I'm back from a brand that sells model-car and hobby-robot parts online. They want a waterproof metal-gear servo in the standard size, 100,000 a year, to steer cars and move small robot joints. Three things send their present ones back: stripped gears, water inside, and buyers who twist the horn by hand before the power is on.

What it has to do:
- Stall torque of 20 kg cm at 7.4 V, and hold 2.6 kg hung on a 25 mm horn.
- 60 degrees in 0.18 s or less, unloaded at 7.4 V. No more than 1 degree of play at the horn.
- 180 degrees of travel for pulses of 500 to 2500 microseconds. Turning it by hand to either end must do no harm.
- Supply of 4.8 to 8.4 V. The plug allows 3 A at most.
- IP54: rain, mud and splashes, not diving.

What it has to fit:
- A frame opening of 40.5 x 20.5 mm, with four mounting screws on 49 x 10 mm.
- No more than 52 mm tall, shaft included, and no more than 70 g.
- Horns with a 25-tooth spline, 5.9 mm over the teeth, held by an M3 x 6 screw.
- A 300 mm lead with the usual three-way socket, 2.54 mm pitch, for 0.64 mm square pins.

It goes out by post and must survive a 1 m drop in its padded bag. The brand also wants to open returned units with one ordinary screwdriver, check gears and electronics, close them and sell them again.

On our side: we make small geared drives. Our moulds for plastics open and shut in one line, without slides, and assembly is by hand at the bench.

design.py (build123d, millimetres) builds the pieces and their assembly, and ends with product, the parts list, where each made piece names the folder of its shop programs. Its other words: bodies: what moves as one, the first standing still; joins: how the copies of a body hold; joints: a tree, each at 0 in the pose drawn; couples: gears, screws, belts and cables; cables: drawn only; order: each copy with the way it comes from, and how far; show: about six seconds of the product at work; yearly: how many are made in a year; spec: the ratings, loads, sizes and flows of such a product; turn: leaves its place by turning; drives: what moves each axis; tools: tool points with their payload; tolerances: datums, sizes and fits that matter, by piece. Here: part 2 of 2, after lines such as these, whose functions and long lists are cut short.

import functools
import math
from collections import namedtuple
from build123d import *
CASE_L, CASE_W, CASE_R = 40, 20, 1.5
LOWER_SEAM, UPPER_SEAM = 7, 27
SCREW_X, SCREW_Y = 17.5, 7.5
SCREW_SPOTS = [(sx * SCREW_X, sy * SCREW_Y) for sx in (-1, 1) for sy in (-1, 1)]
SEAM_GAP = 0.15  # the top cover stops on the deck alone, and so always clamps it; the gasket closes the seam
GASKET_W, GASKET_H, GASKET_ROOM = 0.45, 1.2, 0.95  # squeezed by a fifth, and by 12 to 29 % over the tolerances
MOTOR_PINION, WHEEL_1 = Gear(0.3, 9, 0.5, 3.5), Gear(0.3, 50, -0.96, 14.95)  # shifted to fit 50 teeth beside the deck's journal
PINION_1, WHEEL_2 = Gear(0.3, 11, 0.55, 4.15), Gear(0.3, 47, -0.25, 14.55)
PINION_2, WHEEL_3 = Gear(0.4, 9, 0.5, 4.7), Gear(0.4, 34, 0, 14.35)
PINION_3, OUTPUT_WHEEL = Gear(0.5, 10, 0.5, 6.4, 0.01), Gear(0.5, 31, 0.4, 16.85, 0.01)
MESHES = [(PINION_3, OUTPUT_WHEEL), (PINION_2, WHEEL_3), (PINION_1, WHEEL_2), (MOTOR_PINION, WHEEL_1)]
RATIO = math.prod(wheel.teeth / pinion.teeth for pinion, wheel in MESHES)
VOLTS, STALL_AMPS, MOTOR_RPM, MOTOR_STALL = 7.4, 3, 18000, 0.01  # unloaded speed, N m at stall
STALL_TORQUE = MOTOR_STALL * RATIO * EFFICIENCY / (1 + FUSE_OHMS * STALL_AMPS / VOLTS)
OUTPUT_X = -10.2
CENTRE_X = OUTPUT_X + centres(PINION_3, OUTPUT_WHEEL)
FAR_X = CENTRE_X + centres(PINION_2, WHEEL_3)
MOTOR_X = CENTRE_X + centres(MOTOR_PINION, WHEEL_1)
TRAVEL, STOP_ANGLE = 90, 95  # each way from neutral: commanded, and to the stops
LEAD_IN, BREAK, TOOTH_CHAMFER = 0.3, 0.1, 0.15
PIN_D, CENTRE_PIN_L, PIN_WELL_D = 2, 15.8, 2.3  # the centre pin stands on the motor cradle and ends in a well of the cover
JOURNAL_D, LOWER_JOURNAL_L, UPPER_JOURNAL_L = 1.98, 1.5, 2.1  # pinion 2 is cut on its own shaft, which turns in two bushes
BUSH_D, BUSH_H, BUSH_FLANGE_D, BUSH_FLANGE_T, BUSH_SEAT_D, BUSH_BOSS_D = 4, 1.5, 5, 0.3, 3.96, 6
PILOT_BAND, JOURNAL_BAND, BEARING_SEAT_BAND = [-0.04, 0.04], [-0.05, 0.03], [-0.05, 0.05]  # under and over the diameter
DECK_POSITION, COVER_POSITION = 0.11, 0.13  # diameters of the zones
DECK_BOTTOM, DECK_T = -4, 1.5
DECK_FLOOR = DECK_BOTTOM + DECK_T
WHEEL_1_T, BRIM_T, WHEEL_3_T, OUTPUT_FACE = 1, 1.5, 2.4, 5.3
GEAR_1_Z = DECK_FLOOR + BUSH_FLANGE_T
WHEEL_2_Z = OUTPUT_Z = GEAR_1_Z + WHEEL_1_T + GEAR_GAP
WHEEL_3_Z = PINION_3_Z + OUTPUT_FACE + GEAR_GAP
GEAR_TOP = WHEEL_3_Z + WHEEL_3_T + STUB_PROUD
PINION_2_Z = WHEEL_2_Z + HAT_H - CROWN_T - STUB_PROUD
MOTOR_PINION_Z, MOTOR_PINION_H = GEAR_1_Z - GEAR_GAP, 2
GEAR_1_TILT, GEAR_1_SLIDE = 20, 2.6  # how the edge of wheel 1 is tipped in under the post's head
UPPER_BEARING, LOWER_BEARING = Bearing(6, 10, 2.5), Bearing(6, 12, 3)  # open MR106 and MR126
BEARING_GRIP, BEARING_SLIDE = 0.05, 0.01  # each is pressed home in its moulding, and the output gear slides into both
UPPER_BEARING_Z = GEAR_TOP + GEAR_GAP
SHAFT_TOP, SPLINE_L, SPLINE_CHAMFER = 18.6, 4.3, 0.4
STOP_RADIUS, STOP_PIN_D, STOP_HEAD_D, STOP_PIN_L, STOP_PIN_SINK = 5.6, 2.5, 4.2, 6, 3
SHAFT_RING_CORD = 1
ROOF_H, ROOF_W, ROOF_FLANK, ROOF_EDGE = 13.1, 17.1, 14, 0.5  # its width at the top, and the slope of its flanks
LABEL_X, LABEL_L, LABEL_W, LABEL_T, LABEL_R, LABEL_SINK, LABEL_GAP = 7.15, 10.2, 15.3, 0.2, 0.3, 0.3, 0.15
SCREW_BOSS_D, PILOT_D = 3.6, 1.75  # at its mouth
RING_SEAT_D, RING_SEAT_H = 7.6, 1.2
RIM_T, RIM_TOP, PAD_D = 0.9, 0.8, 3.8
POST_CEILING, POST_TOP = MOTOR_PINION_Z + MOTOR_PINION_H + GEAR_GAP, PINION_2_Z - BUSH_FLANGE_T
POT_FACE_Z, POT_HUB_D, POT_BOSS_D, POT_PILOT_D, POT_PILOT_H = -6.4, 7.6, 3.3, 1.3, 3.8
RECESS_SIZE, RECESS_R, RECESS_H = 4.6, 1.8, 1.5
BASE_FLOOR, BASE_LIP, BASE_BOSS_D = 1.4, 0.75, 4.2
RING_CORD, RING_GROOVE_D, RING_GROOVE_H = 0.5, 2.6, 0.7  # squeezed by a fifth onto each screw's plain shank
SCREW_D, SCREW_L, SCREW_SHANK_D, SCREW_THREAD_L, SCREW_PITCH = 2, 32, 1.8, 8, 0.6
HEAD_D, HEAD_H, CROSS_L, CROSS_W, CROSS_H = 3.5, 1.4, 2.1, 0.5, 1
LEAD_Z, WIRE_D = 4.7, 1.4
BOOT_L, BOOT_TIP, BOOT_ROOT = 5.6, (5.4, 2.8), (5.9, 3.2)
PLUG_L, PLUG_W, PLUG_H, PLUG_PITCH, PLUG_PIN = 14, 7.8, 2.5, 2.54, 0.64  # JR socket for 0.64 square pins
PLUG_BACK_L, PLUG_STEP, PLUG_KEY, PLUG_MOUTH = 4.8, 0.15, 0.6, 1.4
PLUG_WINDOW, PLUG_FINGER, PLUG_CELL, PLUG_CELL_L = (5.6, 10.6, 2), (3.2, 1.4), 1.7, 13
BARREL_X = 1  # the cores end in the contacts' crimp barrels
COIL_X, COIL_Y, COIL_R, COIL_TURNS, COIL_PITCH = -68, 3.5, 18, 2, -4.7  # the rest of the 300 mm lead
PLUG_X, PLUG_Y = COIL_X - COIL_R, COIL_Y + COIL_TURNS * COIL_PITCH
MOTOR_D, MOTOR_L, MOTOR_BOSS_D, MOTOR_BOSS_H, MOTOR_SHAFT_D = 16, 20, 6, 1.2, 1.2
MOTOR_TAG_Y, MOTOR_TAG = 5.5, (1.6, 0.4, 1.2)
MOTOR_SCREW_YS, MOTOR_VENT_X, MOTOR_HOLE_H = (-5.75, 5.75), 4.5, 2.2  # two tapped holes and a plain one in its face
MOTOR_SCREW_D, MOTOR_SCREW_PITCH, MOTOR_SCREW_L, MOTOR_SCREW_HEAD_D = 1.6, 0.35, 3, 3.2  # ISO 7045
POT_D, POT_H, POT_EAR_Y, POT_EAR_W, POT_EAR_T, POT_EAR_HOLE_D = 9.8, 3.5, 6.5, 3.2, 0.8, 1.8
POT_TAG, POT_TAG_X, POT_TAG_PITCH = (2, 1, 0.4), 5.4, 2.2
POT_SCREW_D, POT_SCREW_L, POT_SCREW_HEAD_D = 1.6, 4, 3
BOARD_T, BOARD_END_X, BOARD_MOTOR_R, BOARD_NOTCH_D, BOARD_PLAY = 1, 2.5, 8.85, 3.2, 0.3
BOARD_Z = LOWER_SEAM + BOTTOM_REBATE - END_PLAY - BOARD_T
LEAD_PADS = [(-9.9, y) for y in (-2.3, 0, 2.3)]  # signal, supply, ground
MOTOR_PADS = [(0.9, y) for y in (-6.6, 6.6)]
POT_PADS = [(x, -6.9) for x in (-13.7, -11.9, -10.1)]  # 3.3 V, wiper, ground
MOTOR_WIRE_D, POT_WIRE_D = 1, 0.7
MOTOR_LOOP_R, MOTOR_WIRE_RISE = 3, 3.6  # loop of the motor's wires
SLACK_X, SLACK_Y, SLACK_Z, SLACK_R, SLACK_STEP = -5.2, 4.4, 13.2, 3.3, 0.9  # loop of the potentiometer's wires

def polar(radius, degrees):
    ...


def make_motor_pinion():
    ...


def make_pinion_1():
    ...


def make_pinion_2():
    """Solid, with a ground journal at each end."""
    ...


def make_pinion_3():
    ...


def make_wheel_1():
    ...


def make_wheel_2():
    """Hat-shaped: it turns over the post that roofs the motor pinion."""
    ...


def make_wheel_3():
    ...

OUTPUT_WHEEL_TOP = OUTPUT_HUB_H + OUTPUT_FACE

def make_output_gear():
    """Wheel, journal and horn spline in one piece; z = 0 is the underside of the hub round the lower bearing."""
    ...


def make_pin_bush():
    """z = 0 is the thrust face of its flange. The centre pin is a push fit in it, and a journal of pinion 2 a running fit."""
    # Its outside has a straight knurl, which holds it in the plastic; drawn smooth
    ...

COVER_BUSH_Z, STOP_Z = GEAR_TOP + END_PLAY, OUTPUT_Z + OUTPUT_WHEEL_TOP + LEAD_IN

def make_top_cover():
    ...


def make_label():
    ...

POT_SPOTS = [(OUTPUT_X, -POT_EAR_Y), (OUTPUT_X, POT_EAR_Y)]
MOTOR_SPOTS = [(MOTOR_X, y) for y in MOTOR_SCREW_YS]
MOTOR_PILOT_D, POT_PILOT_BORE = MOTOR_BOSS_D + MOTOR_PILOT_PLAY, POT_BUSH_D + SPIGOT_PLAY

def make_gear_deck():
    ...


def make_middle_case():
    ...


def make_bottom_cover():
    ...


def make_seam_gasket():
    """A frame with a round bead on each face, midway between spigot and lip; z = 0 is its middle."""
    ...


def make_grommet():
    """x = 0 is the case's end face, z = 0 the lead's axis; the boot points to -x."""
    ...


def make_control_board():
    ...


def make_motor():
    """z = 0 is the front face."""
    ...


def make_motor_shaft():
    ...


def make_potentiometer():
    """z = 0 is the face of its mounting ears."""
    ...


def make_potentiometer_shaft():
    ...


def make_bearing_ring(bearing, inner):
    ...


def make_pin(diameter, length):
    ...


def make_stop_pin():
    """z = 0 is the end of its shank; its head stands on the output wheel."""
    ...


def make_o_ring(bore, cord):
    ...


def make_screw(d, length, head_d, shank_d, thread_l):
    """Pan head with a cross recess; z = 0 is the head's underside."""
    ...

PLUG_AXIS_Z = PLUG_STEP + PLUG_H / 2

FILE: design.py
def make_plug_housing():
    """The wires enter at x = 0, the mouths face +x, the latch fingers face up."""
    window_from, window_to, window_w = PLUG_WINDOW
    with BuildPart() as plug:
        for length, step in ((PLUG_L, 0), (PLUG_BACK_L, PLUG_STEP)):  # the grip stands proud, except on the latch face
            with BuildSketch(Plane.YZ) as section:
                with Locations((0, -step / 2)):
                    Rectangle(PLUG_W + 2 * step, PLUG_H + step)
                chamfer(section.vertices().group_by(Axis.Y)[0], PLUG_KEY)
            extrude(amount=length)
        with BuildSketch(Plane.YZ):
            with GridLocations(PLUG_PITCH, 0, 3, 1):
                Rectangle(PLUG_CELL, PLUG_CELL)
        extrude(amount=PLUG_CELL_L, mode=Mode.SUBTRACT)
        with BuildSketch(Plane.YZ):
            with GridLocations(PLUG_PITCH, 0, 3, 1):
                Rectangle(PLUG_PIN + LEAD_IN, PLUG_PIN + LEAD_IN)
        extrude(amount=PLUG_L, mode=Mode.SUBTRACT)
        with BuildSketch(Plane.YZ.offset(PLUG_L)):  # funnels lead the pins in
            with GridLocations(PLUG_PITCH, 0, 3, 1):
                Rectangle(PLUG_MOUTH, PLUG_MOUTH)
        extrude(amount=(PLUG_PIN - PLUG_MOUTH) / 2, taper=45, mode=Mode.SUBTRACT)
        with BuildSketch():
            with Locations((window_from, 0)), GridLocations(0, PLUG_PITCH, 1, 3):
                Rectangle(window_to - window_from, window_w, align=(Align.MIN, Align.CENTER))
                Rectangle(*PLUG_FINGER, align=(Align.MIN, Align.CENTER), mode=Mode.SUBTRACT)
        extrude(amount=PLUG_H, mode=Mode.SUBTRACT)
    return plug.part


def make_plug_contact():
    """A square socket with a crimp barrel behind it, in the housing's coordinates."""
    with BuildPart() as contact:
        with BuildSketch(Plane.YZ.offset(PLUG_WINDOW[0])):
            Rectangle(PLUG_CELL, PLUG_CELL)
            Rectangle(PLUG_PIN, PLUG_PIN, mode=Mode.SUBTRACT)
        extrude(amount=PLUG_CELL_L - PLUG_WINDOW[0])
        with BuildSketch(Plane.YZ.offset(BARREL_X)):
            Circle(PLUG_CELL / 2 - BREAK / 2)
        extrude(amount=PLUG_WINDOW[0] - BARREL_X)
    return contact.part


# ================================================================ assembly
def meshed(angle, gear, mate, direction):
    """The angle at which mate, lying in that direction from gear, falls into its teeth."""
    return (direction + 180 + (180 + (direction - angle) * gear.teeth) / mate.teeth) % (360 / mate.teeth)


GEAR_3_ANGLE = meshed(0, OUTPUT_WHEEL, PINION_3, 0)
GEAR_2_ANGLE = meshed(GEAR_3_ANGLE, WHEEL_3, PINION_2, 0)
GEAR_1_ANGLE = meshed(GEAR_2_ANGLE, WHEEL_2, PINION_1, 180)
MOTOR_ANGLE = meshed(GEAR_1_ANGLE, WHEEL_1, MOTOR_PINION, 0)


def gearbox(x, z, angle=0):
    """A place on the centre plane, z over the upper seam."""
    return Location((x, 0, UPPER_SEAM + z), (0, 0, angle))


FLIP = Rotation(180, 0, 0)
PLUG_PLACE = Location((PLUG_X, PLUG_Y, PLUG_AXIS_Z), (0, 0, 180))

if __name__ == "__main__":
    bush, gasket = make_pin_bush(), make_seam_gasket()
    case_screw = make_screw(SCREW_D, SCREW_L, HEAD_D, SCREW_SHANK_D, SCREW_THREAD_L)
    motor_screw = make_screw(MOTOR_SCREW_D, MOTOR_SCREW_L, MOTOR_SCREW_HEAD_D, MOTOR_SCREW_D, MOTOR_SCREW_L)
    pot_screw = make_screw(POT_SCREW_D, POT_SCREW_L, POT_SCREW_HEAD_D, POT_SCREW_D, POT_SCREW_L)
    screw_ring, contact = make_o_ring(SCREW_SHANK_D, RING_CORD), make_plug_contact()
    assembly = Compound(children=[
        Location((0, 0, LOWER_SEAM)) * make_middle_case(),  # Middle case-1
        Location((0, 0, 0)) * make_bottom_cover(),  # Bottom cover-1
        gearbox(0, 0) * make_top_cover(),  # Top cover-1
        gearbox(0, 0) * make_gear_deck(),  # Gear deck-1
        gearbox(LABEL_X, ROOF_H - LABEL_SINK) * make_label(),  # Label-1
        Location((-CASE_L / 2, 0, LEAD_Z)) * make_grommet(),  # Grommet-1
        Location((0, 0, BOARD_Z)) * make_control_board(),  # Control board-1
        gearbox(MOTOR_X, DECK_BOTTOM) * make_motor(),  # Motor-1
        gearbox(MOTOR_X, DECK_BOTTOM) * make_motor_shaft(),  # Motor shaft-1
        *[Location((x, y, UPPER_SEAM + DECK_FLOOR)) * motor_screw for x, y in MOTOR_SPOTS],  # Motor screw
        gearbox(MOTOR_X, MOTOR_PINION_Z, MOTOR_ANGLE) * make_motor_pinion(),  # Motor pinion-1
        gearbox(CENTRE_X, GEAR_1_Z, GEAR_1_ANGLE) * make_wheel_1(),  # Wheel 1-1
        gearbox(CENTRE_X, GEAR_1_Z, GEAR_1_ANGLE) * make_pinion_1(),  # Pinion 1-1
        gearbox(FAR_X, WHEEL_2_Z, GEAR_2_ANGLE) * make_wheel_2(),  # Wheel 2-1
        gearbox(FAR_X, PINION_2_Z - LOWER_JOURNAL_L, GEAR_2_ANGLE) * make_pinion_2(),  # Pinion 2-1
        gearbox(CENTRE_X, WHEEL_3_Z + WHEEL_3_T, GEAR_3_ANGLE) * FLIP * make_wheel_3(),  # Wheel 3-1
        gearbox(CENTRE_X, GEAR_TOP, GEAR_3_ANGLE) * FLIP * make_pinion_3(),  # Pinion 3-1
        gearbox(OUTPUT_X, OUTPUT_Z) * make_output_gear(),  # Output gear-1
        gearbox(OUTPUT_X - STOP_RADIUS, OUTPUT_Z + OUTPUT_WHEEL_TOP - STOP_PIN_SINK) * make_stop_pin(),  # Stop pin-1
        gearbox(CENTRE_X, DECK_BOTTOM) * make_pin(PIN_D, CENTRE_PIN_L),  # Centre pin-1
        gearbox(CENTRE_X, GEAR_1_Z) * FLIP * bush,  # Pin bush-1
        gearbox(FAR_X, PINION_2_Z) * FLIP * bush,  # Pin bush-2
        gearbox(CENTRE_X, COVER_BUSH_Z) * bush,  # Pin bush-3
        gearbox(FAR_X, COVER_BUSH_Z) * bush,  # Pin bush-4
        gearbox(OUTPUT_X, OUTPUT_Z) * make_bearing_ring(LOWER_BEARING, True),  # Lower bearing inner-1
        gearbox(OUTPUT_X, OUTPUT_Z) * make_bearing_ring(LOWER_BEARING, False),  # Lower bearing outer-1
        gearbox(OUTPUT_X, UPPER_BEARING_Z) * make_bearing_ring(UPPER_BEARING, True),  # Upper bearing inner-1
        gearbox(OUTPUT_X, UPPER_BEARING_Z) * make_bearing_ring(UPPER_BEARING, False),  # Upper bearing outer-1
        gearbox(OUTPUT_X, UPPER_BEARING_Z + UPPER_BEARING.width + RING_SEAT_H - SHAFT_RING_CORD / 2) * make_o_ring(UPPER_BEARING.bore, SHAFT_RING_CORD),  # Shaft ring-1
        gearbox(OUTPUT_X, POT_FACE_Z) * make_potentiometer(),  # Potentiometer-1
        gearbox(OUTPUT_X, POT_FACE_Z) * make_potentiometer_shaft(),  # Potentiometer shaft-1
        *[Location((x, y, UPPER_SEAM + POT_FACE_Z - POT_EAR_T)) * FLIP * pot_screw for x, y in POT_SPOTS],  # Potentiometer screw
        Location((0, 0, LOWER_SEAM + GASKET_ROOM / 2)) * gasket,  # Seam gasket-1
        Location((0, 0, UPPER_SEAM + SEAM_GAP - GASKET_ROOM / 2)) * gasket,  # Seam gasket-2
        *[Location((x, y, RECESS_H + RING_GROOVE_H / 2)) * screw_ring for x, y in SCREW_SPOTS],  # Screw ring
        *[Location((x, y, RECESS_H)) * FLIP * case_screw for x, y in SCREW_SPOTS],  # Case screw
        PLUG_PLACE * make_plug_housing(),  # Plug housing-1
        *[PLUG_PLACE * Location((0, k * PLUG_PITCH, 0)) * contact for k in (-1, 0, 1)],  # Plug contact
    ])


def lead_core(k):
    """Core k (-1 signal, 0 supply, 1 ground): from its pad through the grommet and two loose turns to its contact."""
    (pad_x, pad_y), y = LEAD_PADS[k + 1], k * WIRE_D
    points = [([pad_x, pad_y, BOARD_Z], [-1, 0, -1.3]), ([-CASE_L / 2 + 3.5, y, LEAD_Z], [-1, 0, 0]), ([-CASE_L / 2 - BOOT_L - 1, y, LEAD_Z], [-1, 0, 0]),
              ([COIL_X + COIL_R, y + COIL_Y / 2, LEAD_Z - WIRE_D], [-1, 0.15, -0.15])]
    for quarter in range(4 * COIL_TURNS + 1):
        across, up = polar(COIL_R, -90 - 90 * quarter)
        drift = COIL_PITCH / (2 * math.pi) * (0 < quarter < 4 * COIL_TURNS)
        points.append(([COIL_X + across, y + COIL_Y + COIL_PITCH * quarter / 4, COIL_R + WIRE_D / 2 + up], [up, drift, -across]))
    points += [([PLUG_X + end, PLUG_Y + k * PLUG_PITCH, PLUG_AXIS_Z], [-1, 0, 0]) for end in (BARREL_X, -BARREL_X)]
    return [["case", at, way] for at, way in points]


def motor_wire(side):
    """From a tag round a slack loop on the floor of the case, and up to its pad."""
    tag_z = UPPER_SEAM + DECK_BOTTOM - MOTOR_L - MOTOR_TAG[2] + MOTOR_WIRE_D / 2
    pad_x, pad_y = MOTOR_PADS[side > 0]
    loop_x, loop_y, low, high = pad_x - MOTOR_LOOP_R, pad_y - side * MOTOR_LOOP_R, BASE_FLOOR + MOTOR_WIRE_D, BOARD_Z - MOTOR_WIRE_RISE
    points = [([MOTOR_X - MOTOR_TAG[0] / 2, side * MOTOR_TAG_Y, tag_z], [-1, 0, 0])]
    for angle in range(0, 181, 45):
        x, y = polar(MOTOR_LOOP_R, angle)
        points.append(([loop_x - y, loop_y - side * x, low + (high - low) * angle / 180], [-x, side * y, (high - low) / math.pi]))
    points.append(([pad_x, pad_y, BOARD_Z], [0, 0, 1]))
    return [["case", at, way] for at, way in points]


def pot_wire(k):
    """Wire k, from its tag round a slack loop, which lets the board be lifted out, to its pad."""
    tag_z, (pad_x, pad_y) = UPPER_SEAM + POT_FACE_Z - POT_H, POT_PADS[k + 1]
    loop_z = SLACK_Z + k * SLACK_STEP
    points = [([OUTPUT_X + POT_TAG_X, k * POT_TAG_PITCH, tag_z], [2, 0.6 - 0.4 * k, -1])]
    for angle, fall in ((0, 0.7 + 0.2 * k), (90, 0), (180, 0)):
        x, y = polar(SLACK_R, angle)
        points.append(([SLACK_X + x, SLACK_Y + y, loop_z + fall], [-y, x, -2 * fall]))
    points += [([SLACK_X - SLACK_R + k * POT_WIRE_D, -POT_TAG_PITCH, loop_z], [k - 1, -4, 0]), ([pad_x, pad_y, BOARD_Z + BOARD_T], [0, 0, -1])]
    return [["case", at, way] for at, way in points]


def made(folder, material, finish):
    return {"folder": folder, "material": material, "finish": finish}


def bought(name, material, finish, grams, **more):
    return {"bought": name, "material": material, "finish": finish, "grams": grams, **more}


def forming_thread(d, pitch, length, thread_l):
    return [{"male": True, "d": d, "pitch": -pitch, "from": [0, 0, thread_l - length], "to": [0, 0, -length]}]


def copies(name, count):
    return [f"{name}-{n + 1}" for n in range(count)]


def put(*names, way=None, travel=25):
    return {"put": list(names), **({"from": way, "travel": travel} if way else {})}


def hinge(name, body, x, z, **more):
    return {"name": name, "type": "hinge", "on": "case", "moves": body, "at": [x, 0, UPPER_SEAM + z], "axis": [0, 0, 1], **more}


def mesh(follows, drive, pair, between):
    return {"follows": follows, "drive": drive, "ratio": -pair[1].teeth / pair[0].teeth, "between": between}


def shaft_seat(at, diameter, position, **more):
    return {"at": at, "d": diameter, "position": position, **more}


ABOVE, BELOW = [0, 0, 1], [0, 0, -1]
DECK_PIN_SEAT, DECK_FAR_SEAT = [CENTRE_X, 0, DECK_FLOOR - BUSH_H / 2], [FAR_X, 0, POST_TOP - BUSH_H / 2]
COVER_PIN_SEAT, COVER_FAR_SEAT = ([x, 0, COVER_BUSH_Z + BUSH_FLANGE_T + BUSH_H / 2] for x in (CENTRE_X, FAR_X))
BLACK = "#2e2e30 plastic"
MOTOR = "brushed DC motor 16 x 20, three-pole, 7.4 V, 18000 rpm, stall 10 mN m at 3 A, suppressed by a ring varistor and brush capacitors, knurled 1.2 mm shaft, face tapped 2 x M1.6"
POT = "servo potentiometer 10 mm, 5k linear, 220 degrees, acetal shaft with a split tab"
PLUG = "JR servo plug, 3-way socket, 2.54 mm pitch, 3 A"
MR126, MR106 = "ball bearing MR126 6 x 12 x 3, open", "ball bearing MR106 6 x 10 x 2.5, open"
GEAR_STEEL = "case-hardening steel 16MnCr5"

product = {
    "name": "Waterproof digital servo, 20 kg cm",
    "yearly": 100000,
    "pieces": {
        "Top cover": made("top_cover", "PA6-GF30", BLACK),
        "Bottom cover": made("bottom_cover", "PA6-GF30", BLACK),
        "Gear deck": made("gear_deck", "PA6-GF30", BLACK),
        "Middle case": made("middle_case", "aluminium 6063-T6", "#0a80dc anodised aluminium"),
        "Label": made("label", "PET", "#3c3c3f plastic"),
        "Grommet": made("grommet", "rubber NBR", "black rubber"),
        "Seam gasket": made("seam_gasket", "silicone", "black rubber"),
        "Control board": made("control_board", "FR4", "green plastic"),
        "Motor pinion": made("motor_pinion", "brass C360", "brass"),
        "Wheel 1": made("wheel_1", "aluminium 7075-T6", "aluminium"),
        "Wheel 2": made("wheel_2", "brass C360", "brass"),
        "Wheel 3": made("wheel_3", GEAR_STEEL, "blackened steel"),
        "Pinion 1": made("pinion_1", GEAR_STEEL, "blackened steel"),
        "Pinion 2": made("pinion_2", GEAR_STEEL, "blackened steel"),
        "Pinion 3": made("pinion_3", GEAR_STEEL, "blackened steel"),
        "Output gear": made("output_gear", "brass C360", "brass"),
        "Pin bush": made("pin_bush", "brass C360", "brass"),
        "Motor": bought(MOTOR, "steel", "zinc steel", 15, threads=[
            {"male": False, "d": MOTOR_SCREW_D, "pitch": MOTOR_SCREW_PITCH, "from": [0, y, 0], "to": [0, y, -MOTOR_HOLE_H]} for y in MOTOR_SCREW_YS]),
        "Motor shaft": bought(MOTOR, "steel", "steel", 0.2),
        "Motor screw": {"bought": f"ISO7045 M{MOTOR_SCREW_D}x{MOTOR_SCREW_L}"},
        "Potentiometer": bought(POT, "PBT", "black plastic", 1),
        "Potentiometer shaft": bought(POT, "acetal (POM)", "white plastic", 0.12),
        "Lower bearing inner": bought(MR126, "bearing steel", "steel", 0.4),
        "Lower bearing outer": bought(MR126, "bearing steel", "steel", 0.9),
        "Upper bearing inner": bought(MR106, "bearing steel", "steel", 0.2),
        "Upper bearing outer": bought(MR106, "bearing steel", "steel", 0.4),
        "Centre pin": bought("hardened and ground needle roller 2 x 15.8, bearing steel", "hardened steel, 60 HRC", "ground steel", 0.39),
        "Stop pin": made("stop_pin", GEAR_STEEL, "blackened steel"),
        "Case screw": bought("thread-forming screw for plastics 2 x 32, pan head, cross recess", "steel", "blackened steel", 0.73,
                             threads=forming_thread(SCREW_D, SCREW_PITCH, SCREW_L, SCREW_THREAD_L)),
        "Potentiometer screw": bought("thread-forming screw for plastics 1.6 x 4, pan head, cross recess", "steel", "zinc steel", 0.12,
                                      threads=forming_thread(POT_SCREW_D, SCREW_PITCH, POT_SCREW_L, POT_SCREW_L)),
        "Shaft ring": bought("O-ring 6 x 1, NBR", "rubber NBR", "black rubber", 0.02),
        "Screw ring": bought("O-ring 1.8 x 0.5, NBR", "rubber NBR", "black rubber", 0.002),
        "Plug housing": bought(PLUG, "PBT", BLACK, 0.25),
        "Plug contact": bought(PLUG, "phosphor bronze", "gold", 0.08),
    },
    # In both mouldings the other shafts' seats are placed from the centre pin's.
    "tolerances": {
        "Gear deck": {"datums": [[OUTPUT_X / 2, SCREW_Y, DECK_BOTTOM], DECK_PIN_SEAT, DECK_FAR_SEAT], "features": [
            shaft_seat(DECK_PIN_SEAT, BUSH_SEAT_D, DECK_POSITION), shaft_seat(DECK_FAR_SEAT, BUSH_SEAT_D, DECK_POSITION),
            shaft_seat([MOTOR_X, 0, DECK_FLOOR - DECK_T / 2], MOTOR_PILOT_D, DECK_POSITION, size=PILOT_BAND),
            shaft_seat([OUTPUT_X, 0, OUTPUT_Z + LOWER_BEARING.width / 2], LOWER_BEARING.bore + BEARING_GRIP, DECK_POSITION, size=JOURNAL_BAND)]},
        "Top cover": {"datums": [[SCREW_X, SCREW_Y - SCREW_BOSS_D / 2 + BREAK, RIM_TOP], COVER_PIN_SEAT, COVER_FAR_SEAT], "features": [
            shaft_seat(COVER_PIN_SEAT, BUSH_SEAT_D, COVER_POSITION), shaft_seat(COVER_FAR_SEAT, BUSH_SEAT_D, COVER_POSITION),
            shaft_seat([OUTPUT_X, 0, UPPER_BEARING_Z + UPPER_BEARING.width / 2], UPPER_BEARING.outside - BEARING_GRIP, COVER_POSITION, size=BEARING_SEAT_BAND)]},
    },
    "bodies": {
        "case": ["Middle case-1"],
        "output": ["Output gear-1", "Stop pin-1", "Lower bearing outer-1", "Upper bearing inner-1", "Potentiometer shaft-1"],
        "gear 3": ["Wheel 3-1", "Pinion 3-1"],
        "gear 2": ["Wheel 2-1", "Pinion 2-1"],
        "gear 1": ["Wheel 1-1", "Pinion 1-1"],
        "rotor": ["Motor shaft-1", "Motor pinion-1"],
    },
    "joins": [
        ["Motor-1", "Middle case-1", "glue"],  # soft silicone that passes the heat; the deck's pilot and two screws hold the motor
        ["Label-1", "Top cover-1", "glue"],  # self-adhesive
        ["Motor pinion-1", "Motor shaft-1", "press"],
        *[[f"Wheel {n}-1", f"Pinion {n}-1", "press"] for n in (1, 2, 3)],  # the stub's teeth carry the torque
        ["Stop pin-1", "Output gear-1", "press"],
        *[[copy, "Gear deck-1", "press"] for copy in ("Pin bush-1", "Pin bush-2", "Lower bearing inner-1")],
        *[[copy, "Top cover-1", "press"] for copy in ("Pin bush-3", "Pin bush-4", "Upper bearing outer-1")],
    ],
    "joints": [
        hinge("output", "output", OUTPUT_X, UPPER_BEARING_Z, range=[-TRAVEL, TRAVEL]),  # as commanded; by hand it goes on to the stops
        hinge("gear 3", "gear 3", CENTRE_X, WHEEL_3_Z),
        hinge("gear 2", "gear 2", FAR_X, PINION_2_Z),
        hinge("gear 1", "gear 1", CENTRE_X, GEAR_1_Z),
        hinge("rotor", "rotor", MOTOR_X, DECK_BOTTOM),
    ],
    "couples": [
        mesh("gear 3", "output", MESHES[0], ["Pinion 3-1", "Output gear-1"]),
        mesh("gear 2", "gear 3", MESHES[1], ["Pinion 2-1", "Wheel 3-1"]),
        mesh("gear 1", "gear 2", MESHES[2], ["Pinion 1-1", "Wheel 2-1"]),
        mesh("rotor", "gear 1", MESHES[3], ["Motor pinion-1", "Wheel 1-1"]),
    ],
    # At stall 1.97 N m; unloaded 65 rpm, or 60 degrees in 0.15 s.
    "drives": [{"joint": "output", "by": ["Motor-1", "Motor shaft-1"], "rated": round(STALL_TORQUE / 3, 2), "peak": round(STALL_TORQUE, 2),
                "speed": round(MOTOR_RPM * 6 / RATIO), "brake": False}],
    "tools": [{"on": "Output gear-1", "at": [OUTPUT_X, 0, UPPER_SEAM + SHAFT_TOP], "payload_kg": 2.6}],  # its weight on a 25 mm horn, which isn't drawn, gives the rated torque
    # Rail VS: 4.8 to 8.4 V from the host, 3 A at most; red and brown cores of the lead (22 AWG) to J1, feeding bridge, gate drivers and regulator
    # through the resettable fuse F1: holds 2 A at room temperature, 16 V, 50 milliohms.
    # Rail +3V3: regulator U2, 10 mA; feeds controller U1 and the potentiometer.
    # Motor: H-bridge Q1 to Q4, through J2 and two 24 AWG wires. One driver, U3 or U4, works both transistors of a leg, with a dead time,
    # so that no state of U1 shorts VS; like inputs brake the motor. Its current returns through the 10 milliohm shunt R1 to the converter of U1.
    # Potentiometer: J3 and three 30 AWG wires; its wiper goes to the converter of U1.
    # Command: 500 to 2500 microsecond pulses on the orange core, to U1. There is no stop input: the host cuts VS.
    # The program of U1 closes the position loop, chops the current at 3 A and brakes after 8 s of stall; it isn't part of this design.
    # The lead is one flat cable, drawn as its three cores
    "cables": [
        *[{"d": WIRE_D, "finish": colour, "through": lead_core(k)} for k, colour in ((-1, "#f9a01b plastic"), (0, "#e8341c plastic"), (1, "#7a4038 plastic"))],
        *[{"d": MOTOR_WIRE_D, "finish": colour, "through": motor_wire(side)} for side, colour in ((-1, "red plastic"), (1, "black plastic"))],
        *[{"d": POT_WIRE_D, "finish": colour, "through": pot_wire(k)} for k, colour in ((-1, "red plastic"), (0, "white plastic"), (1, "black plastic"))],
    ],
    "order": [
        put("Middle case-1"),
        {"group": "deck", "steps": [
            put("Gear deck-1"), put("Pin bush-1", "Pin bush-2", way=ABOVE), put("Potentiometer-1", "Potentiometer shaft-1", way=BELOW),
            put(*copies("Potentiometer screw", 2), way=BELOW)]},
        put("@deck", way=ABOVE),
        {"group": "gear 1", "steps": [put("Wheel 1-1"), put("Pinion 1-1", way=ABOVE)]},
        {"put": ["@gear 1"], "path": [[-GEAR_1_SLIDE, 0, 0], [0, 0, 25]],
         "turn": {"at": [CENTRE_X + WHEEL_1.tip / 2, 0, UPPER_SEAM + GEAR_1_Z], "axis": [0, 1, 0], "angle": GEAR_1_TILT}},
        put("Centre pin-1", way=ABOVE),
        {"group": "motor", "steps": [put("Motor-1", "Motor shaft-1"), put("Motor pinion-1", way=ABOVE)]},
        put("@motor", way=BELOW, travel=30),
        put(*copies("Motor screw", 2), way=ABOVE),
        put("Lower bearing inner-1", "Lower bearing outer-1", way=ABOVE),
        {"group": "gear 2", "steps": [put("Wheel 2-1"), put("Pinion 2-1", way=ABOVE)]},
        put("@gear 2", way=ABOVE),
        {"group": "output", "steps": [put("Output gear-1"), put("Stop pin-1", way=ABOVE)]},
        put("@output", way=ABOVE),
        {"group": "gear 3", "steps": [put("Pinion 3-1"), put("Wheel 3-1", way=ABOVE)]},
        put("@gear 3", way=ABOVE),
        # Teeth, bearings, spline and shaft ring are greased here, and grease sticks each gasket in its seat; it is no piece
        put("Seam gasket-2", way=ABOVE),
        {"group": "top", "steps": [
            put("Top cover-1"), put("Pin bush-3", "Pin bush-4", "Shaft ring-1", way=BELOW), put("Upper bearing inner-1", "Upper bearing outer-1", way=BELOW)]},
        put("@top", way=ABOVE),
        # The servo now lies bottom up in a nest. The gasket goes in before any wire is soldered, and board and grommet follow together on the lead.
        put("Seam gasket-1", way=BELOW),
        # The lead comes with its plug crimped on; it is threaded through the grommet, and all eight wires are soldered to the board
        put("Plug housing-1", *copies("Plug contact", 3), way=ABOVE),
        put("Control board-1", "Grommet-1", way=BELOW),
        put("Bottom cover-1", way=BELOW),
        # Each ring is slipped over its screw's thread on a thimble, and enters its pocket on the plain shank.
        *[{"group": f"screw {n}", "steps": [put(f"Case screw-{n}"), put(f"Screw ring-{n}", way=ABOVE, travel=40)]} for n in range(1, 5)],
        *[put(f"@screw {n}", way=BELOW, travel=40) for n in range(1, 5)],
        put("Label-1", way=ABOVE),
    ],
    "show": [{"move": {"output": TRAVEL}, "seconds": 1.2}, {"move": {"output": -TRAVEL}, "seconds": 2}, {"move": {"output": TRAVEL / 2}, "seconds": 1.5},
             {"move": {"output": 0}, "seconds": 1}],
    "spec": {"grams": 60, "volts": VOLTS, "watts": round(VOLTS * STALL_AMPS), "ip": 54, "mates": [["Output gear-1", "M3"]], "loads": [{"joint": "output", "newton_metres": round(STALL_TORQUE, 2)}]},
}
